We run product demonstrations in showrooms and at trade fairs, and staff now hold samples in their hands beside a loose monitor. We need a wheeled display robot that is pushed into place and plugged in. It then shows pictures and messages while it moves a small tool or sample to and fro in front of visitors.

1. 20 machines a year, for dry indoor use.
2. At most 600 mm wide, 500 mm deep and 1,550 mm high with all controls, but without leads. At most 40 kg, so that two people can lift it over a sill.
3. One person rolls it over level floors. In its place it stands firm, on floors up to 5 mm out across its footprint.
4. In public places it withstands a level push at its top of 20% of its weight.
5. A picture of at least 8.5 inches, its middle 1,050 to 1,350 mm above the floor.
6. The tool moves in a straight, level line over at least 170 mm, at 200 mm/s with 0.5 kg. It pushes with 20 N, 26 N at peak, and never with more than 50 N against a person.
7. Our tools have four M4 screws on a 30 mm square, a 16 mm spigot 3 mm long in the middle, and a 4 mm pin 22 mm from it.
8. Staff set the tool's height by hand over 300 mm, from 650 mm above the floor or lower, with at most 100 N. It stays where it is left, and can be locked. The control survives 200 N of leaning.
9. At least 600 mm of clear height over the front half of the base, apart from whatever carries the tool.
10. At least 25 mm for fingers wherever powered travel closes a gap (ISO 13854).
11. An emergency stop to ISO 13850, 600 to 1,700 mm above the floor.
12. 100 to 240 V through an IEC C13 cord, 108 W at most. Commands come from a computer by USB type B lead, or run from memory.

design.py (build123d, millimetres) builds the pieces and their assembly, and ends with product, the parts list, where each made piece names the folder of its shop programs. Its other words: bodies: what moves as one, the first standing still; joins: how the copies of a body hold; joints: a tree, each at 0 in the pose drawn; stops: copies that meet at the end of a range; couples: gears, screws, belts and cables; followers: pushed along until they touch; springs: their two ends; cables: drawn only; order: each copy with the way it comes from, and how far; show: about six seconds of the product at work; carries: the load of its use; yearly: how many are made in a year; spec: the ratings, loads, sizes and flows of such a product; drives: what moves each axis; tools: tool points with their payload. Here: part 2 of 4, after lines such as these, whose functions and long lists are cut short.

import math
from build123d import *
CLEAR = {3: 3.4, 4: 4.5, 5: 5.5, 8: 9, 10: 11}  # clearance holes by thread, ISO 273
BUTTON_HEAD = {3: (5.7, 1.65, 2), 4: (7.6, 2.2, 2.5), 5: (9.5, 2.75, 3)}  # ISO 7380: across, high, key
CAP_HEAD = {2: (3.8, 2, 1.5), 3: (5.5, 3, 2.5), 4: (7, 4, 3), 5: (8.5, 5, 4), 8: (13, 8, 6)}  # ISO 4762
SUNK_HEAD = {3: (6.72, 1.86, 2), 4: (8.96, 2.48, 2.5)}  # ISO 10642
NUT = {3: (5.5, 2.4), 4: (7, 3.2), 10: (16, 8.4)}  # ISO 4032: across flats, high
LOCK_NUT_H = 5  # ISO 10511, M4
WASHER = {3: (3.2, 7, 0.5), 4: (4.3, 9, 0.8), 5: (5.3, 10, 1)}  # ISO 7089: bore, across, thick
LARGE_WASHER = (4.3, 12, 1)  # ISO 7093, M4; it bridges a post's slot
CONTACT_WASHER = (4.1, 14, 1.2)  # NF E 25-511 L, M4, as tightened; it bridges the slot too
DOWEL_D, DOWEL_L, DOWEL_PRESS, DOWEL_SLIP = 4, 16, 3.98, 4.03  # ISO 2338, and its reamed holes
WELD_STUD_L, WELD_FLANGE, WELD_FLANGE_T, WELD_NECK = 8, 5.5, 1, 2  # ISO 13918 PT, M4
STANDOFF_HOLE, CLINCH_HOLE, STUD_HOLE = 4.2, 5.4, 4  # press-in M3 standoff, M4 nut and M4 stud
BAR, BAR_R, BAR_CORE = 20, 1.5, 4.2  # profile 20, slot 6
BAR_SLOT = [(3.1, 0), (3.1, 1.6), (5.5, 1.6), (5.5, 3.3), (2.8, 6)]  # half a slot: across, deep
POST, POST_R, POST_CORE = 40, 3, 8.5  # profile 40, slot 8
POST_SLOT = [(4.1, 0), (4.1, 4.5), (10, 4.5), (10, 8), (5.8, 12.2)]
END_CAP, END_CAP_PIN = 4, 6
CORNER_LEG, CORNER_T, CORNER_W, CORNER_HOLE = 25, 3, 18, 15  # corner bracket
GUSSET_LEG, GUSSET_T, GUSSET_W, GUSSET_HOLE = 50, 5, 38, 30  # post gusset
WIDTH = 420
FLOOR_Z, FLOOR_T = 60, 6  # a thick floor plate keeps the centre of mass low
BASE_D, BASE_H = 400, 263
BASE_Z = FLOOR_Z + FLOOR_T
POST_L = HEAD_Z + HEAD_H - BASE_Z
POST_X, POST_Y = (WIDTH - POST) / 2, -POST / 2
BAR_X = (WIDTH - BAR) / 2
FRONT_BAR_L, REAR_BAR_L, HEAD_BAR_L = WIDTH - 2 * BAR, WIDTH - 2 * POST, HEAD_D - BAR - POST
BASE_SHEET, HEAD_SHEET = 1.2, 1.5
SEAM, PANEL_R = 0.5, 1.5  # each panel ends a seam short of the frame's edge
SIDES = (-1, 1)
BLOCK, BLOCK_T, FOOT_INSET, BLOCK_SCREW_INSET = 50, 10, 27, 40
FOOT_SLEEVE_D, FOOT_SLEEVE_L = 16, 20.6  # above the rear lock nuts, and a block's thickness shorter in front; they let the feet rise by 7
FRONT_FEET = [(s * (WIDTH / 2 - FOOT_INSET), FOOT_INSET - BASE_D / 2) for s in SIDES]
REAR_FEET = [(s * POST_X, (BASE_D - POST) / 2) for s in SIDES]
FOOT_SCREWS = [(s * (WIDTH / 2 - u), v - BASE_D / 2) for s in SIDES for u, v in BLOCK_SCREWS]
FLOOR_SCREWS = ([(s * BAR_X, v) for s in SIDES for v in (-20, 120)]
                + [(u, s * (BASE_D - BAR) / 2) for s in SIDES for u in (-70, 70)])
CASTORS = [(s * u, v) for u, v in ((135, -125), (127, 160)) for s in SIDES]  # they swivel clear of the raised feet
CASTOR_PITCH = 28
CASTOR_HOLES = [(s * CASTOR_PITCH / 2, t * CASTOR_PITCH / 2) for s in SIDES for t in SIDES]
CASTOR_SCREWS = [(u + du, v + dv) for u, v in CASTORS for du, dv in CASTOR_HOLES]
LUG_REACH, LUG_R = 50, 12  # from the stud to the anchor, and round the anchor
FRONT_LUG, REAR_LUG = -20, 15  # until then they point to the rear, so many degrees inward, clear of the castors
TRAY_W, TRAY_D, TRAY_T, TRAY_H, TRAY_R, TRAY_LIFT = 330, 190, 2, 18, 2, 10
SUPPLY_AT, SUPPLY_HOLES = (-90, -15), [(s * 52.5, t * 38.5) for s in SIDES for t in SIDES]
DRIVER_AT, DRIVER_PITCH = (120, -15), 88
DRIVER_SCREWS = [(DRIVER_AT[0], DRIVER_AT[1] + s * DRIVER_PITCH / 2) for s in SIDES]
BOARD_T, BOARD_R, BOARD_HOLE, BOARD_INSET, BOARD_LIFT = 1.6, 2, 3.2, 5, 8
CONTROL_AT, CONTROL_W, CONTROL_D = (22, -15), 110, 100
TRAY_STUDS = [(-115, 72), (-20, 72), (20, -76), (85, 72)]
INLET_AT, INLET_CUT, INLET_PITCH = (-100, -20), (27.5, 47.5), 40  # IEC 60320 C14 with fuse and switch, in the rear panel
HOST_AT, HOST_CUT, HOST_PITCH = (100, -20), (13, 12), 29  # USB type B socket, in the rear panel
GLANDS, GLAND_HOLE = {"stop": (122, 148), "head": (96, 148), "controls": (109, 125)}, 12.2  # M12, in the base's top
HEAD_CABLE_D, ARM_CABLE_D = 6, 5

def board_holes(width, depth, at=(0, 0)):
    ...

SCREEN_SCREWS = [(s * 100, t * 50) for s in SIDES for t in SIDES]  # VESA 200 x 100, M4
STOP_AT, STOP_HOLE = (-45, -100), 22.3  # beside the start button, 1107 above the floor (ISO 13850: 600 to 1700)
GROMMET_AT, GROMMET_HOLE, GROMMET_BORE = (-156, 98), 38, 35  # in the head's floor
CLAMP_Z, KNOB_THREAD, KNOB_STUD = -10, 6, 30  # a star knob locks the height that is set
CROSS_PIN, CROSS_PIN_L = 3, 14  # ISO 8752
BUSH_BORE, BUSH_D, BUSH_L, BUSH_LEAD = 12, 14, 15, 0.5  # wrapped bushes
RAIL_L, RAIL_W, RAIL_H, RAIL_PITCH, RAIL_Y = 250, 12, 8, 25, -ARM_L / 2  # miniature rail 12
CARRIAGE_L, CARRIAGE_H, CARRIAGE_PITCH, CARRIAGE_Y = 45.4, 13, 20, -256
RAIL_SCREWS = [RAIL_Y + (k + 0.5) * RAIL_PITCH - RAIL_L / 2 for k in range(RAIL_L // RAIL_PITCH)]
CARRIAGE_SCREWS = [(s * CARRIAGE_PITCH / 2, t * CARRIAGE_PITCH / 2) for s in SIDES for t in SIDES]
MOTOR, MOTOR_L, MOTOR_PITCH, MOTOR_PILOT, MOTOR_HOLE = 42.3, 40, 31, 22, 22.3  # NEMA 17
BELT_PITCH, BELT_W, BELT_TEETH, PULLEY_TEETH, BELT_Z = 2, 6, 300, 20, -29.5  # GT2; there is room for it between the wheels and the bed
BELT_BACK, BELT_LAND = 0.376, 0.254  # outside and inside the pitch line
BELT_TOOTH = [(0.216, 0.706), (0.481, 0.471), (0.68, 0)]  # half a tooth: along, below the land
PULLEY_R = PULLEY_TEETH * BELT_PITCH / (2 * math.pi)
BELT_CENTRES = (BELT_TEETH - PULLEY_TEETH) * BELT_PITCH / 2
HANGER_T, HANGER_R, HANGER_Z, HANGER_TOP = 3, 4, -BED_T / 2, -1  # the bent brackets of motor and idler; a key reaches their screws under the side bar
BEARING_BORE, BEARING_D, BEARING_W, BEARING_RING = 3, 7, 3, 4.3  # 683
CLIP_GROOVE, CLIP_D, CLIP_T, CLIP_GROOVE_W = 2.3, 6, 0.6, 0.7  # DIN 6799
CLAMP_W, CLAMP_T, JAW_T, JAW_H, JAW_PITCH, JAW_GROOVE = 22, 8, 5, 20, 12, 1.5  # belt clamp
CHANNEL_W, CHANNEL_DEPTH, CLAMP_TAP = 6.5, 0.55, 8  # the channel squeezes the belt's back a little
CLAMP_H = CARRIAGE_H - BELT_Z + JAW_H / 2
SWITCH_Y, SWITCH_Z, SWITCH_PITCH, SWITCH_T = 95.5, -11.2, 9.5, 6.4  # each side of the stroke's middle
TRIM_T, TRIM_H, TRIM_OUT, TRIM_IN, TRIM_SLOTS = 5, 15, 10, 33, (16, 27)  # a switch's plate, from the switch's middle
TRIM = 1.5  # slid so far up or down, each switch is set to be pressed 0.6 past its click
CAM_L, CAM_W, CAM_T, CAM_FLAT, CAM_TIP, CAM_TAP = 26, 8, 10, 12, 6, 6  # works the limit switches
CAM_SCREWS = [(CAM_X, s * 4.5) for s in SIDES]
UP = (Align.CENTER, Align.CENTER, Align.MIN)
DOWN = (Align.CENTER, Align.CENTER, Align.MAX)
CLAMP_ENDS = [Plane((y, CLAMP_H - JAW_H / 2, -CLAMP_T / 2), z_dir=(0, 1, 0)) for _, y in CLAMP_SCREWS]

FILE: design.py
def make_belt_clamp():  # z = 0 is the face toward the belt, y = 0 the belt's middle
    with BuildPart() as clamp:
        with Locations((0, -JAW_H / 2)):
            Box(CLAMP_W, CLAMP_H, CLAMP_T, align=(Align.CENTER, Align.MIN, Align.MAX))
        Box(CLAMP_W, CHANNEL_W, CHANNEL_DEPTH, align=DOWN, mode=Mode.SUBTRACT)
        with GridLocations(0, JAW_PITCH, 1, 2):
            Hole(CLEAR[3] / 2)
        with Locations(*CLAMP_ENDS):
            Cylinder(3 / 2, CLAMP_TAP, align=DOWN, mode=Mode.SUBTRACT)  # M3
    return clamp.part


JAW_GROOVES = [k * BELT_PITCH - CLAMP_W / 2 for k in range(CLAMP_W // BELT_PITCH + 1)]


def make_belt_jaw():
    with BuildPart() as jaw:
        Box(CLAMP_W, JAW_H, JAW_T, align=DOWN)
        with BuildSketch(Plane.XZ):
            with Locations(*[(x, 0) for x in JAW_GROOVES]):
                Circle(JAW_GROOVE / 2)  # GT2 teeth
        extrude(amount=JAW_H, both=True, mode=Mode.SUBTRACT)
        with GridLocations(0, JAW_PITCH, 1, 2):
            Hole(3 / 2)  # M3
    return jaw.part


CAM_OUTLINE = [(CAM_L / 2, 0), (-CAM_L / 2, 0), (-CAM_L / 2, -CAM_TIP), (-CAM_FLAT / 2, -CAM_T), (CAM_FLAT / 2, -CAM_T), (CAM_L / 2, -CAM_TIP)]


def make_switch_cam():  # y = 0 lies on the tool plate
    with BuildPart() as cam:
        with BuildSketch():
            Polygon(*CAM_OUTLINE, align=None)
        extrude(amount=CAM_W / 2, both=True)
        with Locations(*[Plane((y, 0, 0), z_dir=(0, 1, 0)) for _, y in CAM_SCREWS]):
            Cylinder(3 / 2, CAM_TAP, align=DOWN, mode=Mode.SUBTRACT)  # M3
    return cam.part


SWITCH_HOLES = [(s * SWITCH_PITCH / 2, 0) for s in SIDES]


def make_switch_plate():  # the origin lies midway between the switch's screws; turned over, it serves the other end
    with BuildPart() as plate:
        with BuildSketch():
            with Locations((TRIM_OUT, HANGER_Z - SWITCH_Z)):
                RectangleRounded(TRIM_OUT + TRIM_IN, TRIM_H, PANEL_R, align=(Align.MAX, Align.CENTER))
            with Locations(*[(-slot, HANGER_Z - SWITCH_Z) for slot in TRIM_SLOTS]):
                SlotCenterToCenter(2 * TRIM, CLEAR[4], rotation=90, mode=Mode.SUBTRACT)
        extrude(amount=TRIM_T)
        with Locations(*SWITCH_HOLES):
            Hole(2 / 2)  # M2
    return plate.part


# ================================================================ bought: screws, nuts and clips
def shank(thread, length):
    with BuildPart() as pin:
        Cylinder(thread / 2, length, align=DOWN)
        chamfer(pin.edges().sort_by(Axis.Z)[0], 0.12 * thread)
    return pin.part


def key_socket(key, top, depth):
    with BuildPart() as socket:
        with BuildSketch(Plane.XY.offset(top)):
            RegularPolygon(key / 2, 6, major_radius=False)
        extrude(amount=-depth)
    return socket.part


def make_button_screw(thread, length):
    across, high, key = BUTTON_HEAD[thread]
    with BuildPart() as screw:
        with BuildSketch(Plane.XZ):
            with BuildLine():
                Polyline((0.65 * key, high), (0, high), (0, 0), (across / 2, 0), (across / 2, 0.15 * high))
                RadiusArc((across / 2, 0.15 * high), (0.65 * key, high), -0.6 * across)
            make_face()
        revolve(axis=Axis.Z)
        add(shank(thread, length))
        add(key_socket(key, high, 0.6 * high), mode=Mode.SUBTRACT)
    return screw.part


def make_cap_screw(thread, length):
    across, high, key = CAP_HEAD[thread]
    with BuildPart() as screw:
        Cylinder(across / 2, high, align=UP)
        chamfer(screw.edges().sort_by(Axis.Z)[-1], 0.1 * high)
        add(shank(thread, length))
        add(key_socket(key, high, 0.55 * high), mode=Mode.SUBTRACT)
    return screw.part


def make_sunk_screw(thread, length):
    across, high, key = SUNK_HEAD[thread]
    with BuildPart() as screw:
        Cone(thread / 2, across / 2, high, align=DOWN)
        add(shank(thread, length))
        add(key_socket(key, 0, 0.7 * high), mode=Mode.SUBTRACT)
    return screw.part


def make_set_screw(thread, length):
    with BuildPart() as screw:
        add(shank(thread, length))
        add(key_socket(thread / 2, 0, 0.6 * thread), mode=Mode.SUBTRACT)
    return screw.part


def hexagon_nut(flats, high, bore):
    with BuildPart() as nut:
        Cylinder(0.59 * flats, high, align=UP)
        chamfer(nut.edges().filter_by(GeomType.CIRCLE), min(0.08 * flats, 0.3 * high))
        add(key_socket(flats, high, high), mode=Mode.INTERSECT)
        if bore:
            Hole(bore / 2)
    return nut.part


def make_nut(thread):
    return hexagon_nut(*NUT[thread], thread)


def make_lock_nut():
    with BuildPart() as nut:
        add(make_nut(4))
        with Locations((0, 0, NUT[4][1])):
            Cone(3.3, 2.8, LOCK_NUT_H - NUT[4][1], align=UP)  # the nylon ring's collar
        Hole(4 / 2)
    return nut.part


def sleeve(bore, across, length):
    with BuildPart() as ring:
        Cylinder(across / 2, length, align=UP)
        Hole(bore / 2)
    return ring.part


def make_washer(thread):
    return sleeve(*WASHER[thread])


def make_large_washer():
    return sleeve(*LARGE_WASHER)


def make_toothed_washer():  # DIN 6797 A, M4, as tightened; it bites through to bare metal
    bore, _, thick = WASHER[4]
    with BuildPart() as washer:
        add(sleeve(bore, 8, thick))
        with PolarLocations(8 / 2, 8):
            Box(2, 1.2, thick, align=UP, mode=Mode.SUBTRACT)
    return washer.part


def make_contact_washer():  # its serrated face bites through the anodising
    bore, across, thick = CONTACT_WASHER
    with BuildPart() as washer:
        add(sleeve(bore, across, thick))
        with PolarLocations(across / 2, 12):
            Box(4, 1.2, 0.3, align=UP, mode=Mode.SUBTRACT)
    return washer.part


def make_dowel(length):
    with BuildPart() as pin:
        Cylinder(DOWEL_D / 2, length, align=UP)
        chamfer(pin.edges().filter_by(GeomType.CIRCLE), 0.4)
    return pin.part


def make_cross_pin():
    with BuildPart() as pin:
        Cylinder(CROSS_PIN / 2, CROSS_PIN_L)
        chamfer(pin.edges().filter_by(GeomType.CIRCLE), 0.3)
        Hole(0.3 * CROSS_PIN)
        with Locations((0, -CROSS_PIN / 2)):
            Box(0.36, CROSS_PIN, CROSS_PIN_L, mode=Mode.SUBTRACT)  # the slot
    return pin.part


def make_bush():
    with BuildPart() as bush:
        add(sleeve(BUSH_BORE, BUSH_D, BUSH_L))
        chamfer(bush.edges().filter_by(GeomType.CIRCLE), 0.2)
    return bush.part


KNOB_D, KNOB_H, KNOB_HUB, KNOB_HUB_H, KNOB_INSERT, KNOB_INSERT_L = 32, 21, 12, 10, 7, 13  # DIN 6336


def make_clamp_knob():
    with BuildPart() as knob:
        with BuildSketch(Plane.XY.offset(KNOB_HUB_H)) as star:
            Circle(KNOB_D / 2)
            with PolarLocations(0.56 * KNOB_D, 7):
                Circle(0.15 * KNOB_D, mode=Mode.SUBTRACT)
            fillet(star.vertices(), 0.06 * KNOB_D)
        extrude(amount=KNOB_H - KNOB_HUB_H)
        fillet(knob.edges().group_by(Axis.Z)[-1], 1.5)
        Cylinder(KNOB_HUB / 2, KNOB_HUB_H, align=UP)
        Cylinder(KNOB_INSERT / 2, KNOB_INSERT_L, align=UP, mode=Mode.SUBTRACT)
    return knob.part


def make_clamp_stud():
    with BuildPart() as stud:
        Cylinder(KNOB_INSERT / 2, KNOB_INSERT_L, align=UP)
        add(shank(KNOB_THREAD, KNOB_STUD))
    return stud.part


def make_press_standoff(length):
    return sleeve(3, STANDOFF_HOLE, length)


def make_clinch_nut():
    with BuildPart() as nut:
        Cylinder(7.9 / 2, 2, align=UP)
        Cylinder(CLINCH_HOLE / 2, 0.9, align=DOWN)
        Hole(4 / 2)
    return nut.part


def make_earth_stud():
    with BuildPart() as stud:
        Cylinder(STUD_HOLE / 2, 12, align=UP)
        chamfer(stud.edges().sort_by(Axis.Z)[-1], 0.48)
    return stud.part


def make_weld_stud():
    with BuildPart() as stud:
        Cylinder(WELD_FLANGE / 2, WELD_FLANGE_T, align=UP)
        chamfer(stud.edges().sort_by(Axis.Z)[-1], 0.25)
        Cylinder(3.54 / 2, WELD_NECK, align=UP)
        with Locations((0, 0, WELD_NECK)):
            Cylinder(4 / 2, WELD_STUD_L - WELD_NECK, align=UP)
        chamfer(stud.edges().sort_by(Axis.Z)[-1], 0.42)
    return stud.part


def make_tray_standoff():
    with BuildPart() as standoff:
        add(hexagon_nut(7, TRAY_LIFT, 0), rotation=(0, 0, 30))
        with Locations((0, 0, TRAY_LIFT)):
            Cylinder(4 / 2, 8, align=DOWN, mode=Mode.SUBTRACT)
        add(shank(4, 8))
    return standoff.part


HAMMER_NUT = (10, 5.8, 3.1, 1, 1.3)  # for profile 20: long, wide, thick, bevel, neck
BALL_NUT = {BAR: (12, 4, 9, 3.4, 1.3, 5.8, 0.8, 2), POST: (22, 8, 13.5, 6.4, 2.4, 7.8, 1.2, 3.5)}  # long, short end, wide, thick, bevel, neck, rib, ball


def make_hammer_nut(thread):  # the shoulders lie on z = 0, the slot runs along x
    long, wide, thick, bevel, rib = HAMMER_NUT
    with BuildPart() as nut:
        Box(wide, long, thick, align=DOWN)
        chamfer(nut.edges().filter_by(Axis.X).group_by(Axis.Z)[0], bevel)
        with BuildSketch() as plan:
            Rectangle(wide, long)
            fillet([v for v in plan.vertices() if v.X * v.Y > 0], 0.45 * wide)  # it turns one way only
        extrude(amount=-thick, mode=Mode.INTERSECT)
        with BuildSketch() as neck:
            Rectangle(wide, wide)
            fillet([v for v in neck.vertices() if v.X * v.Y > 0], 0.45 * wide)
        extrude(amount=rib)
        Hole(thread / 2)
    return nut.part


def make_ball_nut(profile, thread):  # a sprung ball bears on the slot's floor, so the nut stays where it is set
    long, end, wide, thick, bevel, neck, rib, ball = BALL_NUT[profile]
    slot = POST_SLOT if profile == POST else BAR_SLOT
    with BuildPart() as nut:
        with Locations((long / 2 - end, 0, 0)):
            Box(long, wide, thick, align=DOWN)
            chamfer(nut.edges().filter_by(Axis.X).group_by(Axis.Z)[0], bevel)
            Box(long, neck, rib, align=UP)
        with Locations((long - end - ball / 2 - 0.6, 0, slot[1][1] - slot[-1][1] + ball / 2)):
            Sphere(ball / 2)
        Hole(thread / 2)
    return nut.part


def make_end_cap(cells):
    with BuildPart() as cap:
        with BuildSketch():
            RectangleRounded(BAR, cells * BAR, BAR_R)
        extrude(amount=END_CAP)
        fillet(cap.edges().group_by(Axis.Z)[-1], 1)
        with GridLocations(0, BAR, 1, cells):
            add(shank(BAR_CORE + 0.1, END_CAP_PIN))
    return cap.part


P_CLIP_REACH, P_CLIP_BAND, P_CLIP_GRIP = {5: 10.5, 12: 14}, 1.2, 2.6  # cable to screw by size; band; both legs


def make_cable_clip(size):  # the cable runs along y, the screw is at +x
    band, end = P_CLIP_BAND, P_CLIP_REACH[size] + 5
    loop, bend = (size + band) / 2, 1 + band / 2
    axis, upper = loop + band / 2, P_CLIP_GRIP - band / 2
    fall = math.degrees(math.asin((axis - upper - bend) / (loop + bend)))
    root = (loop + bend) * math.cos(math.radians(fall))
    with BuildPart() as clip:
        with BuildLine(Plane.XZ) as path:
            Line((end, band / 2), (0, band / 2))
            CenterArc((0, axis), loop, -90, -270 - fall)
            CenterArc((root, upper + bend), bend, 180 - fall, 90 + fall)
            Line((root, upper), (end, upper))
        with BuildSketch(Plane(origin=(end, 0, band / 2), x_dir=(0, 1, 0), z_dir=(-1, 0, 0))):
            Rectangle(10, band)
        sweep(path=path.line)
        with Locations((P_CLIP_REACH[size], 0)):
            Hole(4.4 / 2)
        fillet(clip.edges().filter_by(Axis.Z).group_by(Axis.X)[-1], 4)
    return clip.part


def make_grommet():  # snaps in under the sheet
    bore, body, catch = GROMMET_BORE / 2, GROMMET_HOLE / 2 - 0.05, -HEAD_SHEET - 0.1
    with BuildPart() as grommet:
        with BuildSketch(Plane.XZ) as section:
            Polygon((bore, 1.5), (bore, -8), (body - 0.4, -8), (body + 0.5, catch), (body, catch), (body, 0), (body + 2, 0), (body + 2, 1.5), align=None)
            fillet(section.vertices().group_by(Axis.Y)[-1], 1)
        revolve(axis=Axis.Z)
        with PolarLocations(body, 4):
            Box(8, 1.5, 8, align=DOWN, mode=Mode.SUBTRACT)
    return grommet.part


GLAND_D, GLAND_THREAD, GLAND_RING, GLAND_KEY, GLAND_HEX, GLAND_H = 12, 7, 1, 15, 5, 21  # M12 x 1.5; z = 0 is the panel's outer face
GLAND_BORE, GLAND_SEAL, GLAND_NECK_H, GLAND_NUT = 7.8, 9.8, 14, (18, 5)


def make_gland_body():
    with BuildPart() as body:
        with Locations((0, 0, GLAND_RING)):
            add(hexagon_nut(GLAND_KEY, GLAND_HEX - GLAND_RING, 0))
            add(shank(GLAND_D, GLAND_THREAD + GLAND_RING))
            Cylinder(GLAND_D / 2, GLAND_NECK_H - GLAND_RING, align=UP)
        with Locations((0, 0, GLAND_NECK_H)):
            CounterBoreHole(GLAND_BORE / 2, GLAND_SEAL / 2, GLAND_NECK_H - GLAND_HEX)
    return body.part


def make_gland_seal():  # as the dome nut has closed it on the cable
    bore, outside, top = HEAD_CABLE_D / 2, GLAND_SEAL / 2 - 0.05, GLAND_H - 1.5
    with BuildPart() as seal:
        with BuildSketch(Plane.XZ):
            Polygon((bore, GLAND_HEX), (outside, GLAND_HEX), (outside, GLAND_NECK_H), (GLAND_BORE / 2 - 0.05, top), (bore, top), align=None)
        revolve(axis=Axis.Z)
    return seal.part


def make_gland_ring():
    return sleeve(GLAND_HOLE, GLAND_KEY, GLAND_RING)


def make_gland_dome():
    low, mouth, neck = GLAND_HEX + 1, GLAND_BORE / 2, GLAND_D / 2
    with BuildPart() as dome:
        with Locations((0, 0, low)):
            Cylinder(GLAND_KEY / 2 - 0.3, GLAND_H - low, align=UP)
            fillet(dome.edges().sort_by(Axis.Z)[-1], 2.8)
            add(hexagon_nut(GLAND_KEY, GLAND_NECK_H - low, 0))
        with BuildSketch(Plane.XZ):  # its cone squeezes the seal
            Polygon((0, low), (neck, low), (neck, GLAND_NECK_H), (GLAND_SEAL / 2, GLAND_NECK_H), (mouth, GLAND_H - 1.5), (mouth, GLAND_H), (0, GLAND_H), align=None)
        revolve(axis=Axis.Z, mode=Mode.SUBTRACT)
    return dome.part


def make_gland_nut():
    return hexagon_nut(*GLAND_NUT, GLAND_D)


RING_T, RING_BARREL, RING_NECK, RING_L = 0.8, 4, 7.8, 18.3  # crimp ring terminal M4


def make_ring_terminal():
    with BuildPart() as terminal:
        with BuildSketch():
            Circle(8.5 / 2)
            Rectangle(RING_NECK - 0.2, 3.4, align=(Align.MIN, Align.CENTER))
            Circle(4.3 / 2, mode=Mode.SUBTRACT)
        extrude(amount=RING_T)
        with Locations(Plane((RING_NECK - RING_T, 0, RING_BARREL / 2), z_dir=(1, 0, 0))):
            add(sleeve(RING_BARREL - 2 * RING_T, RING_BARREL, 4.8))
    return terminal.part


def make_ring_sleeve():
    with BuildPart() as cover:
        with Locations(Plane((RING_NECK, 0, RING_BARREL / 2), z_dir=(1, 0, 0))):
            add(sleeve(RING_BARREL + 0.06, 4.9, RING_L - RING_NECK))
    return cover.part


# ================================================================ bought: feet and castors
FOOT_D, FOOT_H, FOOT_STUD, FOOT_HEX = 40, 24, 60, (13, 6)
FOOT_PAD, FOOT_BOSS, FOOT_RIVET = 4, (32, 18), (14, 3)  # the base does not tilt; it turns stiffly on the riveted stud


def make_foot_stud():  # z = 0 is the top of the hexagon
    with BuildPart() as stud:
        Cylinder(10 / 2, FOOT_STUD, align=UP)
        chamfer(stud.edges().sort_by(Axis.Z)[-1], 0.9)
        add(key_socket(FOOT_HEX[0], 0, FOOT_HEX[1]))
        Cylinder(10 / 2, FOOT_H - FOOT_PAD, align=DOWN)
        with Locations((0, 0, FOOT_PAD - FOOT_H)):
            Cylinder(FOOT_RIVET[0] / 2, FOOT_RIVET[1], align=DOWN)
    return stud.part


def make_foot_base():  # the lug points along x
    slope = math.asin((FOOT_D / 2 - LUG_R) / LUG_REACH)
    flank = [(x + r * math.sin(slope), r * math.cos(slope)) for x, r in ((0, FOOT_D / 2), (LUG_REACH, LUG_R))]
    with BuildPart() as base:
        with BuildSketch(Plane.XY.offset(-FOOT_H)):
            Circle(FOOT_D / 2)
            Polygon(*[(x, -y) for x, y in flank], *reversed(flank), align=None)
            with Locations((LUG_REACH, 0)):
                Circle(LUG_R)
                Circle(CLEAR[8] / 2, mode=Mode.SUBTRACT)
        extrude(amount=FOOT_PAD)
        with Locations((0, 0, FOOT_PAD - FOOT_H)):
            Cone(FOOT_BOSS[0] / 2, FOOT_BOSS[1] / 2, FOOT_H - FOOT_PAD - FOOT_HEX[1], align=UP)
        with Locations(Plane((0, 0, -FOOT_H), z_dir=(0, 0, -1))):
            CounterBoreHole(10 / 2 - 0.01, FOOT_RIVET[0] / 2 + 0.5, FOOT_PAD)
    return base.part


CASTOR_D, CASTOR_W, CASTOR_TYRE, CASTOR_H, CASTOR_TRAIL = 40, 40, 13, 58, 16
CASTOR_PLATE, CASTOR_SEAT, CASTOR_RACE, CASTOR_PIN = 38, 2, 9, 27
CASTOR_AXLE = Plane((CASTOR_TRAIL, 0, CASTOR_D / 2 - CASTOR_H), x_dir=(1, 0, 0), z_dir=(0, -1, 0))


def make_castor_mount():
    with BuildPart() as mount:
        with BuildSketch():
            RectangleRounded(CASTOR_PLATE, CASTOR_PLATE, 4)
            with GridLocations(CASTOR_PITCH, CASTOR_PITCH, 2, 2):
                Circle(CLEAR[4] / 2, mode=Mode.SUBTRACT)
        extrude(amount=-CASTOR_SEAT)
        Cylinder(0.36 * CASTOR_PLATE, CASTOR_RACE, align=DOWN)
        Cylinder(7 / 2, CASTOR_PIN, align=DOWN)
    return mount.part


def make_castor_hood():
    gap = CASTOR_W - 2 * CASTOR_TYRE
    with BuildPart() as hood:
        with BuildSketch(CASTOR_AXLE):
            Circle(CASTOR_D / 2 + 3)
            Rectangle(3 * CASTOR_D, 3 * CASTOR_D, rotation=35, align=(Align.CENTER, Align.MAX), mode=Mode.SUBTRACT)
        extrude(amount=CASTOR_W / 2 - 0.5, both=True)
        fillet(hood.edges().filter_by(GeomType.CIRCLE), 1.5)
        with Locations((0, 0, -CASTOR_RACE - 0.2)):
            Cylinder(gap / 2 + 1.5, CASTOR_D / 2, align=DOWN)
        with Locations(CASTOR_AXLE):
            Cylinder(0.3 * CASTOR_D, gap)
            with Locations(*[(0, 0, s * (CASTOR_W + gap) / 4) for s in SIDES]):
                Cylinder(CASTOR_D / 2 + 1, CASTOR_TYRE, mode=Mode.SUBTRACT)
            Cylinder(3, CASTOR_W - 8)
        Cylinder(7 / 2 + 0.1, CASTOR_PIN + 0.2, align=DOWN, mode=Mode.SUBTRACT)
    return hood.part


def make_castor_wheel(side):
    with BuildPart() as wheel:
        with Locations(Plane(CASTOR_AXLE.origin + (0, side * CASTOR_W / 2, 0), z_dir=(0, side, 0))):
            Cylinder(CASTOR_D / 2, CASTOR_TYRE - 0.3, align=DOWN)
            fillet(wheel.edges().filter_by(GeomType.CIRCLE), 2.5)
            Cylinder(0.36 * CASTOR_D, 1.5, align=DOWN, mode=Mode.SUBTRACT)
            Cylinder(0.12 * CASTOR_D, 3, align=DOWN)
            with Locations((0, 0, -3.9)):
                Cylinder(3.1, CASTOR_TYRE, align=DOWN, mode=Mode.SUBTRACT)
    return wheel.part


# ================================================================ bought: the slide's drive
RAIL_SINK, CARRIAGE_W, CARRIAGE_GAP, CARRIAGE_TAP = 4.5, 27, 3, 3.5


def rail_blank(length, play):
    side, waist, top = RAIL_W / 2 + play, RAIL_W / 2 - 1 + play, RAIL_H + play
    half = [(side, -play), (side, 3.6), (waist, 4.6), (waist, 5.4), (side, 6.4), (side, top - 0.4), (side - 0.4, top)]
    with BuildPart() as bar:
        with BuildSketch(Plane.YZ):
            Polygon(*half, *[(-y, z) for y, z in reversed(half)], align=None)
        extrude(amount=length / 2, both=True)
    return bar.part


def make_rail():
    with BuildPart() as rail:
        add(rail_blank(RAIL_L, 0))
        with Locations(*[(y - RAIL_Y, 0, RAIL_H) for y in RAIL_SCREWS]):
            CounterBoreHole(3.5 / 2, 6 / 2, RAIL_SINK)
    return rail.part


def make_carriage():
    with BuildPart() as carriage:
        with Locations((0, 0, CARRIAGE_GAP)):
            Box(32.4, CARRIAGE_W, CARRIAGE_H - CARRIAGE_GAP, align=UP)
            Box(CARRIAGE_L, CARRIAGE_W - 0.8, CARRIAGE_H - CARRIAGE_GAP - 0.5, align=UP)  # end caps and wipers
        add(rail_blank(CARRIAGE_L, 0.15), mode=Mode.SUBTRACT)
        with Locations(*[(x, y, CARRIAGE_H) for x, y in CARRIAGE_SCREWS]):
            Cylinder(3 / 2, CARRIAGE_TAP, align=DOWN, mode=Mode.SUBTRACT)
    return carriage.part


MOTOR_FRONT, MOTOR_REAR, MOTOR_TAP, MOTOR_LEAD_Z, MOTOR_LEAD_L = 8, 9, 4.5, -34.6, 12
SHAFT_D, SHAFT_L, SHAFT_FLAT, SHAFT_FLAT_L = 5, 24, 2, 15
MOTOR_SCREWS = [(s * MOTOR_PITCH / 2, t * MOTOR_PITCH / 2) for s in SIDES for t in SIDES]


def motor_slice(top, length):
    with BuildPart() as block:
        with Locations((0, 0, top)):
            Box(MOTOR, MOTOR, length, align=DOWN)
        chamfer(block.edges().filter_by(Axis.Z), 4.5)
    return block.part


def make_motor_caps():
    with BuildPart() as caps:
        add(motor_slice(0, MOTOR_FRONT))
        add(motor_slice(MOTOR_REAR - MOTOR_L, MOTOR_REAR))
        Cylinder(MOTOR_PILOT / 2, 2, align=UP)
        with Locations((0, 0, 1 - MOTOR_FRONT)):
            Cylinder(SHAFT_D / 2 + 0.1, SHAFT_L, align=UP, mode=Mode.SUBTRACT)
        with Locations(*MOTOR_SCREWS):
            Cylinder(3 / 2, MOTOR_TAP, align=DOWN, mode=Mode.SUBTRACT)
            with Locations((0, 0, -MOTOR_L)):
                Cylinder(2.8, 1.2, align=UP, mode=Mode.SUBTRACT)
        with Locations((0, -MOTOR / 2, MOTOR_LEAD_Z)):
            Box(6.3, 4, 2.7, mode=Mode.SUBTRACT)
    return caps.part


def make_motor_stator():
    return motor_slice(-MOTOR_FRONT, MOTOR_L - MOTOR_FRONT - MOTOR_REAR)


def make_motor_leads():
    with BuildPart() as leads:
        with Locations(Plane((0, 2 - MOTOR / 2, MOTOR_LEAD_Z), x_dir=(1, 0, 0), z_dir=(0, -1, 0))):
            with GridLocations(1.26, 0, 4, 1):
                Cylinder(0.6, MOTOR_LEAD_L + 2, align=UP)
    return leads.part


def make_motor_shaft():
    with BuildPart() as shaft:
        with Locations((0, 0, SHAFT_L)):
            Cylinder(SHAFT_D / 2, SHAFT_L + MOTOR_FRONT - 1.2, align=DOWN)
            chamfer(shaft.edges().sort_by(Axis.Z)[-1], 0.3)
            with Locations((0, SHAFT_FLAT)):
                Box(SHAFT_D, SHAFT_D, SHAFT_FLAT_L, align=(Align.CENTER, Align.MIN, Align.MAX), mode=Mode.SUBTRACT)
    return shaft.part


PULLEY_D, PULLEY_HUB, PULLEY_FACE, PULLEY_L, PULLEY_GROOVE = 16, 7, 7, 16, 0.75
PULLEY_SCREWS = [Plane((SHAFT_D / 2, 0, PULLEY_HUB / 2), z_dir=(1, 0, 0)), Plane((0, SHAFT_FLAT, PULLEY_HUB / 2), z_dir=(0, 1, 0))]


def make_pulley():
    with BuildSketch() as groove:
        Polygon((0.3, 0.65), (-PULLEY_GROOVE, 0.56), (-PULLEY_GROOVE, -0.56), (0.3, -0.65), align=None)
        fillet(groove.vertices().sort_by(Axis.X)[:2], 0.5)
    with BuildPart() as pulley:
        Cylinder(PULLEY_D / 2, PULLEY_HUB + 1, align=UP)
        with BuildSketch(Plane.XY.offset(PULLEY_HUB + 1)):
            Circle(PULLEY_R - BELT_LAND)
            with PolarLocations(PULLEY_R - BELT_LAND, PULLEY_TEETH):
                add(groove.sketch, mode=Mode.SUBTRACT)
        extrude(amount=PULLEY_FACE)
        with Locations((0, 0, PULLEY_L)):
            Cylinder(PULLEY_D / 2, 1, align=DOWN)
        Hole(SHAFT_D / 2)
        with Locations(*[Plane((0, 0, PULLEY_HUB / 2), z_dir=screw.z_dir) for screw in PULLEY_SCREWS]):
            Cylinder(3 / 2, PULLEY_D, align=UP, mode=Mode.SUBTRACT)
    return pulley.part


def belt_point(along, out):
    """The point that lies so far along the belt from the top of the motor's pulley, and so far outside the pitch line."""
    half = BELT_TEETH * BELT_PITCH / 2
    if along >= half:
        x, y = belt_point(along - half, out)
        return BELT_CENTRES - x, -y
    if along < BELT_CENTRES:
        return along, PULLEY_R + out
    turn = (along - BELT_CENTRES) / PULLEY_R
    return BELT_CENTRES + (PULLEY_R + out) * math.sin(turn), (PULLEY_R + out) * math.cos(turn)


def make_belt():
    tooth = [(-along, deep) for along, deep in reversed(BELT_TOOTH)] + BELT_TOOTH
    inside = [belt_point((k + 0.5) * BELT_PITCH + along, -BELT_LAND - deep) for k in range(BELT_TEETH) for along, deep in tooth]
    with BuildSketch() as back:
        with Locations((BELT_CENTRES / 2, 0)):
            SlotCenterToCenter(BELT_CENTRES, 2 * (PULLEY_R + BELT_BACK))
    with BuildPart() as belt:
        extrude(Face(back.wire(), [Wire.make_polygon(inside)]), amount=BELT_W, dir=(0, 0, 1))
    return belt.part


def make_bearing_inner_ring():
    return sleeve(BEARING_BORE, BEARING_RING, BEARING_W)


def make_bearing_outer_ring():
    return sleeve(BEARING_RING + 0.1, BEARING_D, BEARING_W)


def make_axle_clip():
    with BuildPart() as clip:
        with BuildSketch():
            Circle(CLIP_D / 2)
            Circle(CLIP_GROOVE / 2, mode=Mode.SUBTRACT)
            Polygon((0, -0.85), (CLIP_D / 2, -1.3), (CLIP_D / 2, 1.3), (0, 0.85), align=None, mode=Mode.SUBTRACT)
        extrude(amount=CLIP_T)
    return clip.part


SWITCH_L, SWITCH_H, SWITCH_FOOT, SWITCH_TAB, SWITCH_PLUNGER = 19.8, 10.2, 2.9, 6.4, -2.5  # roller microswitch 20 x 10
SWITCH_TABS = (-8, 0.8, 8)  # common, open, closed
LEVER_HINGE, LEVER_L, LEVER_W, LEVER_SLOPE, ROLLER_D, ROLLER_RISE = (-8.6, 7.6), 16, 3.6, 12.5, 4.8, 3.4


def make_switch_case():  # it lies on z = 0, the origin midway between the holes
    top = SWITCH_H - SWITCH_FOOT
    with BuildPart() as case:
        with Locations((0, top - SWITCH_H / 2)):
            Box(SWITCH_L, SWITCH_H, SWITCH_T, align=UP)
        chamfer(case.edges().filter_by(Axis.Z), 0.4)
        with GridLocations(SWITCH_PITCH, 0, 2, 1):
            Hole(2.35 / 2)
        with Locations((SWITCH_PLUNGER, top - 1.4, SWITCH_T / 2)):
            Box(2.9, 2.8, 2.1, mode=Mode.SUBTRACT)
        with Locations((*LEVER_HINGE, SWITCH_T / 2)):
            Cylinder(0.65, LEVER_W + 0.2, mode=Mode.SUBTRACT)
    return case.part


def make_switch_terminals():
    with BuildPart() as tabs:
        with Locations(*[(x, -SWITCH_FOOT - SWITCH_TAB / 2, SWITCH_T / 2) for x in SWITCH_TABS]):
            Box(0.5, SWITCH_TAB, 3.2)
            with Locations((0, -1)):
                Cylinder(0.8, 2, rotation=(0, 90, 0), mode=Mode.SUBTRACT)
    return tabs.part


def make_switch_lever():
    under = LEVER_HINGE[1] + (SWITCH_PLUNGER - LEVER_HINGE[0]) * math.tan(math.radians(LEVER_SLOPE)) - 0.1
    with BuildPart() as lever:
        with Locations(Location((*LEVER_HINGE, SWITCH_T / 2), (0, 0, LEVER_SLOPE))):
            Cylinder(0.6, LEVER_W)
            Box(LEVER_L, 0.3, LEVER_W, align=(Align.MIN, Align.CENTER, Align.CENTER))
            with Locations(*[(LEVER_L, ROLLER_RISE / 2 + 0.3, s * (LEVER_W / 2 - 0.15)) for s in SIDES]):
                Box(2, ROLLER_RISE + 0.9, 0.3)
            with Locations((LEVER_L, ROLLER_RISE)):
                Cylinder(ROLLER_D / 2, LEVER_W - 0.6)
                Cylinder(0.6, LEVER_W + 0.4)
        with Locations(Plane((SWITCH_PLUNGER, under, SWITCH_T / 2), z_dir=(0, 1, 0))):
            Cylinder(1, 2.55, align=DOWN)
    return lever.part


# ================================================================ bought: electrics
SUPPLY_L, SUPPLY_W, SUPPLY_H, SUPPLY_STEP, SUPPLY_TERMINAL = 129, 97, 30, 17, 9.5
SUPPLY_TERMINALS = [(SUPPLY_L / 2 - SUPPLY_STEP / 2, 3 - SUPPLY_W / 2 + (k + 0.5) * SUPPLY_TERMINAL, SUPPLY_H - 13) for k in range(7)]


def make_power_supply():  # its terminals lie at +x
    edge, middle = SUPPLY_L / 2 - SUPPLY_STEP, SUPPLY_TERMINALS[3][1]
    with BuildPart() as supply:
        Box(SUPPLY_L, SUPPLY_W, 2.5, align=UP)
        with Locations((-SUPPLY_STEP / 2, 0)):
            Box(SUPPLY_L - SUPPLY_STEP, SUPPLY_W, SUPPLY_H, align=UP)
            with Locations((0, 0, SUPPLY_H)):
                with GridLocations(8, 8, 12, 10):
                    Cylinder(2.5, 2, mode=Mode.SUBTRACT)
        with Locations((edge + SUPPLY_STEP / 2 - 1, middle)):
            Box(SUPPLY_STEP - 2, 7 * SUPPLY_TERMINAL, SUPPLY_H - 13, align=UP)
            with GridLocations(0, SUPPLY_TERMINAL, 1, 8):
                Box(SUPPLY_STEP - 2, 1.5, SUPPLY_H - 5, align=UP)
        with Locations(*SUPPLY_TERMINALS):
            Cylinder(3.3, 2.5, align=UP)
        with Locations(*SUPPLY_HOLES):
            Cylinder(3 / 2, 2, align=UP, mode=Mode.SUBTRACT)
    return supply.part


def make_terminal_cover():
    wide, corner = 7 * SUPPLY_TERMINAL + 1.5, (Align.MAX, Align.CENTER, Align.MAX)
    with BuildPart() as cover:
        with Locations((SUPPLY_L / 2, SUPPLY_TERMINALS[3][1], SUPPLY_H - 0.5)):
            Box(SUPPLY_STEP - 0.3, wide, 1.2, align=corner)
            Box(1.2, wide, 7, align=corner)
    return cover.part


DRIVER_L, DRIVER_W, DRIVER_H, DRIVER_FOOT, DRIVER_PLUG_H = 96, 56, 33, 3, 24

def make_stepper_driver():  # its plug-in terminals lie at -x
    with BuildPart() as driver:
        Box(DRIVER_W, DRIVER_L, DRIVER_FOOT, align=UP)
        with Locations((6, 0)):
            Box(DRIVER_W - 12, DRIVER_L - 20, DRIVER_H, align=UP)
            with Locations((0, 0, DRIVER_H)):
                with GridLocations(6, 0, 6, 1):
                    Box(3, DRIVER_L, 10, align=DOWN, mode=Mode.SUBTRACT)  # fins
        with Locations(*[(6 - DRIVER_W / 2, s * 18) for s in SIDES]):
            Box(12, 32, DRIVER_PLUG_H, align=UP)
        with GridLocations(0, DRIVER_PITCH, 1, 2):
            Hole(CLEAR[4] / 2)
    return driver.part


SCREEN_CASE, SCREEN_BOX, SCREEN_GLASS = (230, 180, 15), (150, 80, 20), (204, 155, 1.5)  # wide, high, deep
SCREEN_LIP, SCREEN_LIP_T, SCREEN_ROOM = 2, 0.5, 1  # the case's frame laps over the glass, and leaves room round its edge
SCREEN_PLUGS, SCREEN_PLUG, SCREEN_TAP = {"supply": (55, -22), "link": (30, -22)}, (16, 10, 10), 8  # plug-in terminals on the box


def make_screen_case():  # its back lies on z = 0; the box behind it holds the computer
    wide, high, thick = SCREEN_GLASS
    with BuildPart() as case:
        Box(*SCREEN_CASE, align=UP)
        Box(*SCREEN_BOX, align=DOWN)
        fillet(case.edges().filter_by(Axis.Z), 2)
        with Locations((0, 0, SCREEN_CASE[2])):
            Box(wide - 2 * SCREEN_LIP, high - 2 * SCREEN_LIP, SCREEN_LIP_T, align=DOWN, mode=Mode.SUBTRACT)
            with Locations((0, 0, -SCREEN_LIP_T)):
                Box(wide + 2 * SCREEN_ROOM, high + 2 * SCREEN_ROOM, thick, align=DOWN, mode=Mode.SUBTRACT)
        with Locations(*[(u, v, -SCREEN_BOX[2]) for u, v in SCREEN_PLUGS.values()]):
            Box(*SCREEN_PLUG, align=DOWN)
        with Locations(*SCREEN_SCREWS):
            Cylinder(4 / 2, SCREEN_TAP, align=UP, mode=Mode.SUBTRACT)  # M4
    return case.part


def make_screen_glass():
    with BuildPart() as glass:
        with Locations((0, 0, SCREEN_CASE[2] - SCREEN_LIP_T)):
            Box(*SCREEN_GLASS, align=DOWN)
    return glass.part


INLET_T, INLET_DEPTH, INLET_TAB, INLET_Y, ROCKER_Y, ROCKER_TILT = 3, 24, 8, -13.5, 14, 9
INLET_PINS = [(-7, INLET_Y - 2), (7, INLET_Y - 2), (0, INLET_Y + 2)]  # live, neutral, earth
ROCKER_TABS = [(s * 4, ROCKER_Y + t * 3.5) for t in SIDES for s in SIDES]


def make_mains_inlet():
    with BuildPart() as inlet:
        with BuildSketch():
            RectangleRounded(31, 51.5, 2)
            with GridLocations(INLET_PITCH, 0, 2, 1):
                Circle(5)
            make_hull()
        extrude(amount=INLET_T)
        with BuildSketch():
            RectangleRounded(INLET_CUT[0] - 0.4, INLET_CUT[1] - 0.4, 2.3)
        extrude(amount=-INLET_DEPTH)
        with BuildSketch(Plane.XY.offset(INLET_T)):
            with Locations((0, INLET_Y)):
                Polygon((-12.3, -8.3), (12.3, -8.3), (12.3, 3.3), (7.3, 8.3), (-7.3, 8.3), (-12.3, 3.3), align=None)
        extrude(amount=-16.5, mode=Mode.SUBTRACT)
        with Locations(*[(x, y, INLET_T - 1.5) for x, y in INLET_PINS]):
            Box(2, 4, 15.5, align=DOWN)
        with Locations(*[(x, y, -INLET_DEPTH) for x, y in INLET_PINS + ROCKER_TABS]):
            Box(0.8, 4.8, INLET_TAB, align=DOWN)
        with Locations((0, ROCKER_Y, INLET_T)):
            Box(19.2, 13, 9, align=DOWN, mode=Mode.SUBTRACT)
        with Locations(*[(s * INLET_PITCH / 2, 0, INLET_T) for s in SIDES]):
            CounterSinkHole(CLEAR[3] / 2, SUNK_HEAD[3][0] / 2, counter_sink_angle=90)
        with BuildSketch(Plane.XY.offset(INLET_T)):  # the fuse drawer
            Rectangle(24, 8)
            Rectangle(23, 7, mode=Mode.SUBTRACT)
        extrude(amount=-1.5, mode=Mode.SUBTRACT)
    return inlet.part


def make_mains_rocker():
    with BuildPart() as rocker:
        with BuildSketch(Plane.XZ):
            Polygon((-8.8, 3.2), (-8.2, -3), (8.2, -3), (8.8, 3.2), (0, 1.8), align=None)
        extrude(amount=6.3, both=True)
    return rocker.part


HOST_FLANGE, HOST_BODY, HOST_INSERT = (38, 14, 8), (18, 14, 30), 6  # wide, high, deep


def make_host_socket():  # USB type B; its face lies on z = 0, behind the panel
    with BuildPart() as socket:
        with BuildSketch():
            SlotOverall(*HOST_FLANGE[:2])
        extrude(amount=-HOST_FLANGE[2])
        Box(*HOST_BODY, align=DOWN)
        with BuildSketch() as mouth:
            Rectangle(8.45, 7.8)
            chamfer(mouth.vertices().group_by(Axis.Y)[-1], 1.4)
            Rectangle(5, 3.2, mode=Mode.SUBTRACT)  # the tongue with the contacts
        extrude(amount=-8.9, mode=Mode.SUBTRACT)
        with GridLocations(HOST_PITCH, 0, 2, 1):
            Hole(3 / 2, HOST_INSERT)  # M3 inserts
    return socket.part


PANEL_NUT_GAP = 2  # the nuts of buttons and sockets are drawn for a panel of this thickness
STOP_D, STOP_COLLAR, STOP_RISE, STOP_TRAVEL, STOP_NECK, STOP_DEPTH, LEGEND_T = 22, (29.5, 11), 39, 5, 13, 47, 0.5


def make_stop_body():
    with BuildPart() as body:
        Cylinder(STOP_COLLAR[0] / 2, STOP_COLLAR[1], align=UP)
        fillet(body.edges().sort_by(Axis.Z)[-1], 1.2)
        Cylinder(STOP_D / 2, STOP_NECK, align=DOWN)
        with Locations((0, 0, STOP_COLLAR[1])):
            Cylinder(9.15, STOP_TRAVEL + 1, align=DOWN, mode=Mode.SUBTRACT)
    return body.part


def make_stop_mushroom():
    with BuildPart() as head:
        with Locations((0, 0, STOP_RISE)):
            Cylinder(40 / 2, 19, align=DOWN)
            fillet(head.edges().sort_by(Axis.Z)[-1], 9.5)
            fillet(head.edges().sort_by(Axis.Z)[0], 1.5)
            Cylinder(9, STOP_RISE - STOP_COLLAR[1] + 0.8, align=DOWN)
    return head.part


def make_stop_nut():
    with BuildPart() as nut:
        with Locations((0, 0, -PANEL_NUT_GAP)):
            Cylinder(29 / 2, 6, align=DOWN)
        Hole(STOP_D / 2)
        with PolarLocations(29 / 2, 12):
            Cylinder(1.45, 2 * STOP_NECK, mode=Mode.SUBTRACT)
    return nut.part


def make_stop_contacts():
    with BuildPart() as contacts:
        with Locations((0, 0, -STOP_NECK)):
            Box(STOP_COLLAR[0], STOP_COLLAR[0], 6, align=DOWN)
        fillet(contacts.edges().filter_by(Axis.Z), 2)
        with Locations((0, 0, -STOP_DEPTH)):
            with GridLocations(10, 0, 2, 1):
                Box(9.7, 38, STOP_DEPTH - STOP_NECK - 6, align=UP)
            with GridLocations(10, 28, 2, 2):
                Cylinder(3.25, 1, align=UP, mode=Mode.SUBTRACT)  # terminal screws
    return contacts.part


def make_stop_legend():
    return sleeve(STOP_HOLE, 60, LEGEND_T)


RESET_D, RESET_THREAD, RESET_DEPTH, RESET_TRAVEL = 16, 15, 33, 2.5


def make_reset_body():  # the start button is the same unit
    with BuildPart() as body:
        Cylinder(18 / 2, 2, align=UP)
        chamfer(body.edges().sort_by(Axis.Z)[-1], 0.8)
        Cylinder(RESET_D / 2, RESET_THREAD, align=DOWN)
        Cylinder(RESET_D / 2 - 1, RESET_DEPTH - 7, align=DOWN)
        with GridLocations(4, 0, 3, 1):
            Box(0.5, 2.8, RESET_DEPTH, align=DOWN)
        with Locations((0, 0, -0.6 - RESET_TRAVEL)):
            Cylinder(6.1, 9, align=UP, mode=Mode.SUBTRACT)
    return body.part


def make_reset_button():
    with BuildPart() as button:
        with Locations((0, 0, -0.5)):
            Cylinder(6, 2.8, align=UP)
        fillet(button.edges().sort_by(Axis.Z)[-1], 0.25)
    return button.part


def make_panel_nut(low, high):  # M16 x 1, of the push buttons and the sockets
    with BuildPart() as nut:
        add(key_socket(18, high, high - low))
        Hole(16 / 2 + 0.04)
    return nut.part


SOCKET_FRONT, SOCKET_BACK, SOCKET_CUPS, SOCKET_BORE, PLUG_L, PLUG_GAP = 11.5, 7.5, 12, 13.2, 39, 1  # GX16
PIN_CIRCLE, PIN_D = 7.6, {3: 2, 4: 1.5, 5: 1.5, 6: 1, 8: 1}  # each plug has its own number of pins, and fits one socket only
PLUG_BORE, SLEEVE_L, SLEEVE_OUT = 7, 24, 11  # a shrunk sleeve fills the plug's cable clamp, which squeezes it
PLUG_EAR, PLUG_SLIT = 5, 1.2
PLUG_SCREWS = [Plane((s * 6.5, PLUG_EAR / 2, PLUG_L - 3.5), z_dir=(0, 1, 0)) for s in SIDES]  # M2, across the slit


def contact_places(pins):
    ring = pins if pins < 6 else pins - 1
    turns = [(k + 0.5) * math.tau / ring for k in range(ring)]
    return [(PIN_CIRCLE / 2 * math.sin(turn), PIN_CIRCLE / 2 * math.cos(turn)) for turn in turns] + [(0, 0)] * (pins - ring)


def make_socket_shell():  # the panel's back lies on z = 0, the plug comes from +z
    with BuildPart() as shell:
        Cylinder(16 / 2, SOCKET_FRONT, align=UP)
        chamfer(shell.edges().sort_by(Axis.Z)[-1], 0.4)
        Cylinder(16 / 2, SOCKET_BACK, align=DOWN)
        Cylinder(19 / 2, 2.5, align=DOWN)
        Hole(SOCKET_BORE / 2)
        with Locations((0, SOCKET_BORE / 2)):
            Box(2.2, 1.2, SOCKET_FRONT + 1, align=UP, mode=Mode.SUBTRACT)  # keyway
    return shell.part


def contact_carrier(pins, across, low, high, wall):
    with BuildPart() as carrier:
        with BuildSketch(Plane.XY.offset(low)):
            Circle(across / 2)
            with Locations(*contact_places(pins)):
                Circle(PIN_D[pins] / 2 + wall, mode=Mode.SUBTRACT)
        extrude(amount=high - low)
    return carrier.part


def make_socket_insert(pins):
    return contact_carrier(pins, SOCKET_BORE, -SOCKET_BACK, 1, 0.03)


def make_socket_pins(pins):
    with BuildPart() as contacts:
        with Locations(*[(x, y, -SOCKET_CUPS) for x, y in contact_places(pins)]):
            Cylinder(PIN_D[pins] / 2, SOCKET_CUPS + SOCKET_FRONT - 2, align=UP)
            Cylinder(0.32 * PIN_D[pins], 4, align=UP, mode=Mode.SUBTRACT)  # solder cups
    return contacts.part


def make_plug_body():  # its front end lies on z = 0
    with BuildPart() as body:
        with BuildSketch(Plane.XZ):
            Polygon((5.75, 0), (6.45, 0), (6.45, 10.7), (7.15, 10.7), (7.15, 12), (6.45, 12), (6.45, 14.2), (8.5, 14.2), (8.5, 28),
                    (5.5, 31), (5.5, PLUG_L), (PLUG_BORE / 2, PLUG_L), (PLUG_BORE / 2, 14.2), (5.75, 14.2), align=None)
        revolve(axis=Axis.Z)
        with Locations((0, 6.25)):
            Box(1.8, 0.9, SOCKET_FRONT - PLUG_GAP, align=UP)  # key
        with Locations(*[(s * 6.5, 0, PLUG_L - 3.5) for s in SIDES]):
            Box(4, PLUG_EAR, PLUG_EAR)  # the ears of the cable clamp
        with Locations((0, 0, PLUG_L - 3.5)):
            Box(18, PLUG_SLIT, 8, mode=Mode.SUBTRACT)
        with Locations(*PLUG_SCREWS):
            CounterBoreHole(2 / 2, 2.2 / 2, PLUG_EAR / 2)
            Cylinder(4 / 2, PLUG_EAR, align=UP, mode=Mode.SUBTRACT)  # room for the heads
    return body.part


def make_cable_sleeve(cable_d):
    return sleeve(cable_d, PLUG_BORE, SLEEVE_L)


def make_plug_ring():
    with BuildPart() as ring:
        with BuildSketch(Plane.XY.offset(3.5)):
            Circle(19 / 2)
            with PolarLocations(19 / 2, 30):
                Rectangle(0.7, 0.8, mode=Mode.SUBTRACT)
        extrude(amount=10.6)
        Cylinder(16 / 2 + 0.04, 12.1, align=UP, mode=Mode.SUBTRACT)
        Hole(6.55)
    return ring.part


def make_plug_insert(pins):
    return contact_carrier(pins, 11.44, 0.4, 12.9, 0.38)


def make_plug_contacts(pins):
    with BuildPart() as contacts:
        with Locations(*[(x, y, 0.6) for x, y in contact_places(pins)]):
            Cylinder(PIN_D[pins] / 2 + 0.35, 12.5, align=UP)
            Cylinder(PIN_D[pins] / 2 + 0.03, 10.5, align=UP, mode=Mode.SUBTRACT)
    return contacts.part


# ================================================================ where each copy stands, and the order of assembly
X, Y, Z = Vector(1, 0, 0), Vector(0, 1, 0), Vector(0, 0, 1)
PLACES, BODIES, JOINS, JOINTS, BARS = {}, {"frame": []}, [], [], []


def put(name, places, body="frame"):
    """Stand copies of a piece at the places; gives their names."""
    names = []
    for place in places:
        PLACES.setdefault(name, []).append(place)
        names.append(f"{name}-{len(PLACES[name])}")
    BODIES.setdefault(body, []).extend(names)
    return names


def seat(point, normal, along=None):
    """A place whose z is the normal; its y points up, unless x is given."""
    if along is None:
        along = X if abs(normal.Z) > 0.5 else Z.cross(normal)
    return Plane(point, x_dir=along, z_dir=normal).location


def at(place, x=0, y=0, z=0):
    return (place * Pos(x, y, z)).position


def way(place, x=0, y=0, z=1):
    return at(place, x, y, z) - at(place)


def xyz(vector):
    return [round(value, 3) + 0 for value in vector]


def step(names, direction, travel):
    return {"put": names, "from": xyz(direction), "travel": travel}


def fit(name, points, normal, travel=30, body="frame"):
    """Copies that go straight in against a face."""
    return step(put(name, [seat(point, normal) for point in points], body), normal, travel)


def group(name, steps, direction, travel):
    return [{"group": name, "steps": steps}, step(["@" + name], direction, travel)]


def joint(name, kind, on, moves, point, axis, **more):
    JOINTS.append({"name": name, "type": kind, "on": on, "moves": moves, "at": xyz(point), "axis": xyz(axis), **more})


def slotted_bar(name, place, length, size=(BAR, BAR), body="frame"):
    """A bar and its nuts; gives its name and the steps that load it."""
    copy, nuts = put(name, [place], body), []
    BARS.append({"place": place, "length": length, "size": size, "body": body, "nuts": nuts})
    return copy[0], [step(copy, way(place), 10), step(nuts, way(place), length)]


def slot_screws(name, thread, points, normal, clamped, nut=None):
    """Screws through so much metal into nuts in the slots under the points. A bracket brings its hammer nuts with it;
    the nuts that a panel hides are sprung, and their long ends point to the bar's middle."""
    screws = []
    for point in points:
        for bar in BARS:
            inside = (bar["place"].inverse() * Pos(point - normal)).position
            if abs(inside.X) < bar["size"][0] / 2 and abs(inside.Y) < bar["size"][1] / 2 and abs(inside.Z) < bar["length"] / 2:
                break
        on_post = bar["size"][0] == POST
        lip = (POST_SLOT if on_post else BAR_SLOT)[1][1]
        kind = nut or (f"Post nut M{thread}" if on_post else "Ball nut M4" if thread == 4 else "Hammer nut M5")
        along = way(bar["place"], z=-1 if inside.Z > 0 else 1)
        bar["nuts"] += put(kind, [seat(point - normal * lip, normal, along)], bar["body"])
        screws += put(name, [seat(point + normal * clamped, normal)], bar["body"])
    return step(screws, normal, 20)


def add_bar(name, centre, axis, length, direction, size=(BAR, BAR)):
    copy, loading = slotted_bar(name, seat(centre, axis), length, size)
    return group(f"{copy} with nuts", loading, direction, 30)


def corner_bracket(corner, along, away):
    """Ties a bar that runs along one way to an upright, on the face of the bar that looks away."""
    return [step(put("Corner bracket", [seat(corner, along.cross(away), along)]), along + away, 15),
            slot_screws("Button screw M5x8", 5, [corner + along * CORNER_HOLE], away, CORNER_T),
            slot_screws("Button screw M5x8", 5, [corner + away * CORNER_HOLE], along, CORNER_T)]


def post_gusset(corner, along, away, outward):
    """The same at a post, whose slot lies half a bar further in than the bar's."""
    middle = corner - outward * (POST - BAR) / 2
    return [step(put("Post gusset", [seat(middle, along.cross(away), along)]), along + away, 15),
            slot_screws("Cap screw M8x16", 8, [middle + away * GUSSET_HOLE], along, GUSSET_T),
            slot_screws("Button screw M5x10", 5, [corner + along * GUSSET_HOLE], away, GUSSET_T)]


def box_frame(bottom, height, depth, upright, side_bar):
    """Two front uprights and eight bars, built out from the posts."""
    steps, side_l, front = [], depth - BAR - POST, BAR / 2 - depth
    levels = [(bottom + BAR / 2, Z), (bottom + height - BAR / 2, -Z)]
    for z, away in levels:
        face = z + away.Z * BAR / 2
        steps += add_bar("Rear bar", Vector(0, -BAR / 2, z), X, REAR_BAR_L, Y)
        for s in SIDES:
            steps += post_gusset(Vector(s * REAR_BAR_L / 2, -BAR / 2, face), X * -s, away, Y)
            steps += add_bar(side_bar, Vector(s * BAR_X, -POST - side_l / 2, z), Y, side_l, X * s)
            steps += post_gusset(Vector(s * BAR_X, -POST, face), -Y, away, X * s)
    for s in SIDES:
        steps += add_bar(upright, Vector(s * BAR_X, front, bottom + height / 2), Z, height, -Y)
        for z, away in levels:
            steps += corner_bracket(Vector(s * BAR_X, BAR - depth, z + away.Z * BAR / 2), Y, away)
    for z, away in levels:
        steps += add_bar("Front bar", Vector(0, front, z), X, FRONT_BAR_L, -Y)
        for s in SIDES:
            steps += corner_bracket(Vector(s * FRONT_BAR_L / 2, front, z + away.Z * BAR / 2), X * -s, away)
    return steps


def pressed(name, points, normal, sheet):
    """Press-in fasteners; they come from behind, except the nuts."""
    fitted = fit(name, points, normal, 15)
    JOINS.extend([copy, sheet, "press"] for copy in fitted["put"])
    return fitted if name == "Clinch nut" else step(fitted["put"], -normal, 20)


def dowels(points, normal, plate, proud=DOWEL_L / 2, length=DOWEL_L):
    """Dowels pressed into a plate of the arm, standing so far out of its face."""
    fitted = fit(f"Dowel {DOWEL_D}x{length}", [point + normal * (proud - length) for point in points], normal, length, "arm")
    JOINS.extend([copy, plate, "press"] for copy in fitted["put"])
    return fitted


def ring_terminal(point, normal, along):
    """Gives the step, and the cable's way into the sleeve."""
    place = seat(point, normal, along)
    return (step(put("Ring terminal", [place]) + put("Ring sleeve", [place]), normal, 15),
            (at(place, RING_L - 6, 0, RING_BARREL / 2), along))


def earth_point(point, normal, leads, sheet, thick=None):
    """A stud with a toothed washer, a ring for each lead and a nut. It is pressed into a sheet whose thickness is given;
    on a panel it is welded to the inner face, and masked when the panel is coated."""
    if thick:
        stud = pressed("Earth stud", [point - normal * thick], normal, sheet)
    else:
        stud = fit("Weld stud", [point], normal, 15)
        JOINS.append([stud["put"][0], sheet, "weld"])
        point = point + normal * WELD_FLANGE_T
    washer = WASHER[4][2]
    rings = [ring_terminal(point + normal * (washer + k * RING_T), normal, along) for k, along in enumerate(leads)]
    steps = [stud, fit("Toothed washer", [point], normal, 15),
             *[ring[0] for ring in rings], fit("Nut M4", [point + normal * (washer + len(leads) * RING_T)], normal, 15)]
    return steps, [ring[1] for ring in rings]


def cable_clip(size, point, normal, toward, body="frame"):
    """A P-clip and its washer; gives the steps and the middle of its loop, which lies toward one side of the screw."""
    place = seat(point + toward * P_CLIP_REACH[size], normal, -toward)
    steps = [step(put(f"Cable clip {size}", [place], body), normal, 15), fit("Washer M4", [point + normal * P_CLIP_GRIP], normal, 15, body)]
    return steps, at(place, z=size / 2 + P_CLIP_BAND)


CLIP_STACK = P_CLIP_GRIP + WASHER[4][2]

# ---------------------------------------------------------------- floor plate, castors, frames and feet
FLOOR = Pos(0, -BASE_D / 2, FLOOR_Z)
ORDER = [{"put": put("Floor plate", [FLOOR])}]
for number, (u, v) in enumerate(CASTORS, 1):
    mount, hood = FLOOR * Pos(u, v) * Rot(Z=90), f"castor {number}"
    axle = mount * CASTOR_AXLE.location
    parts = put("Castor mount", [mount]) + put("Castor hood", [mount], hood)
    joint(f"{hood} swivel", "hinge", "frame", hood, at(mount), Z)
    for hand in ("left", "right"):
        parts += put(f"Castor {hand} wheel", [mount], f"{hood} {hand}")
        joint(f"{hood} {hand} wheel", "hinge", hood, f"{hood} {hand}", at(axle), way(axle))
    ORDER.append(step(parts, -Z, 20))
ORDER.append(fit("Button screw M4x14", [at(FLOOR, u, v, FLOOR_T) for u, v in CASTOR_SCREWS], Z, 15))
for du, dv in CASTOR_HOLES:  # the nuts go in sideways, over the hoods
    nuts = put("Lock nut M4", [seat(at(FLOOR, u + du, v + dv, -CASTOR_SEAT), -Z) for u, v in CASTORS])
    ORDER.append({"put": nuts, "path": [[0, 0, -6.5], [2 * du, 2 * dv, 0]]})
for s in SIDES:
    ORDER += add_bar("Post", Vector(s * POST_X, POST_Y, BASE_Z + POST_L / 2), Z, POST_L, Z, (POST, POST))
ORDER += box_frame(BASE_Z, BASE_H, BASE_D, "Base upright", "Rear bar")
ORDER += [fit("Washer M5", [at(FLOOR, u, v) for u, v in FLOOR_SCREWS], -Z, 10),
          slot_screws("Button screw M5x12", 5, [at(FLOOR, u, v, FLOOR_T) for u, v in FLOOR_SCREWS], -Z, FLOOR_T + WASHER[5][2]),
          step(put("Foot block", [FLOOR * Pos(s * WIDTH / 2, -BASE_D / 2, -BLOCK_T) * Rot(Z=45 + 45 * s) for s in SIDES]), -Z, 15),
          fit("Washer M5", [at(FLOOR, u, v, -BLOCK_T) for u, v in FOOT_SCREWS], -Z, 10),
          slot_screws("Button screw M5x22", 5, [at(FLOOR, u, v, FLOOR_T) for u, v in FOOT_SCREWS], -Z, FLOOR_T + BLOCK_T + WASHER[5][2])]
# Screwed up by 7, where the sleeves stop them, the feet let it down on the castors, and clear the floor by 5 and the swivelling wheels by at least as much
for number, (u, v) in enumerate(FRONT_FEET + REAR_FEET, 1):
    foot = FLOOR * Pos(u, v, FOOT_H - FLOOR_Z) * Rot(Z=90 + math.copysign(1, u) * (FRONT_LUG if v < 0 else REAR_LUG))
    ORDER += group(f"foot {number}", [step(put("Foot stud", [foot]) + put("Foot base", [foot]), Z, 10),
                                      step(fit("Nut M10", [at(FLOOR, u, v, -FOOT_SLEEVE_L)], -Z)["put"], Z, FOOT_STUD),
                                      step(fit("Front foot sleeve" if v < 0 else "Rear foot sleeve",
                                               [at(FLOOR, u, v, -BLOCK_T if v < 0 else 0)], -Z)["put"], Z, FOOT_STUD)], -Z, 45)

# ---------------------------------------------------------------- tray
TRAY = FLOOR * Pos(Z=FLOOR_T + TRAY_LIFT)
SUPPLY = TRAY * Pos(*SUPPLY_AT, TRAY_T) * Rot(Z=90)
DRIVER = TRAY * Pos(*DRIVER_AT, TRAY_T)
CONTROL = TRAY * Pos(*CONTROL_AT, BOARD_LIFT)
CONTROL_HOLES = board_holes(CONTROL_W, CONTROL_D)
tray_steps = [{"put": put("Tray", [TRAY])},
              pressed("Press standoff M3x8", [at(CONTROL, u, v, -BOARD_LIFT) for u, v in CONTROL_HOLES], Z, "Tray-1"),
              pressed("Clinch nut", [at(TRAY, u, v) for u, v in DRIVER_SCREWS], -Z, "Tray-1")]
TRAY_EARTHS = []
for u, v in TRAY_STUDS:
    steps, rings = earth_point(at(TRAY, u, v, TRAY_T), Z, (-X, X), "Tray-1", TRAY_T)
    tray_steps += steps
    TRAY_EARTHS += rings
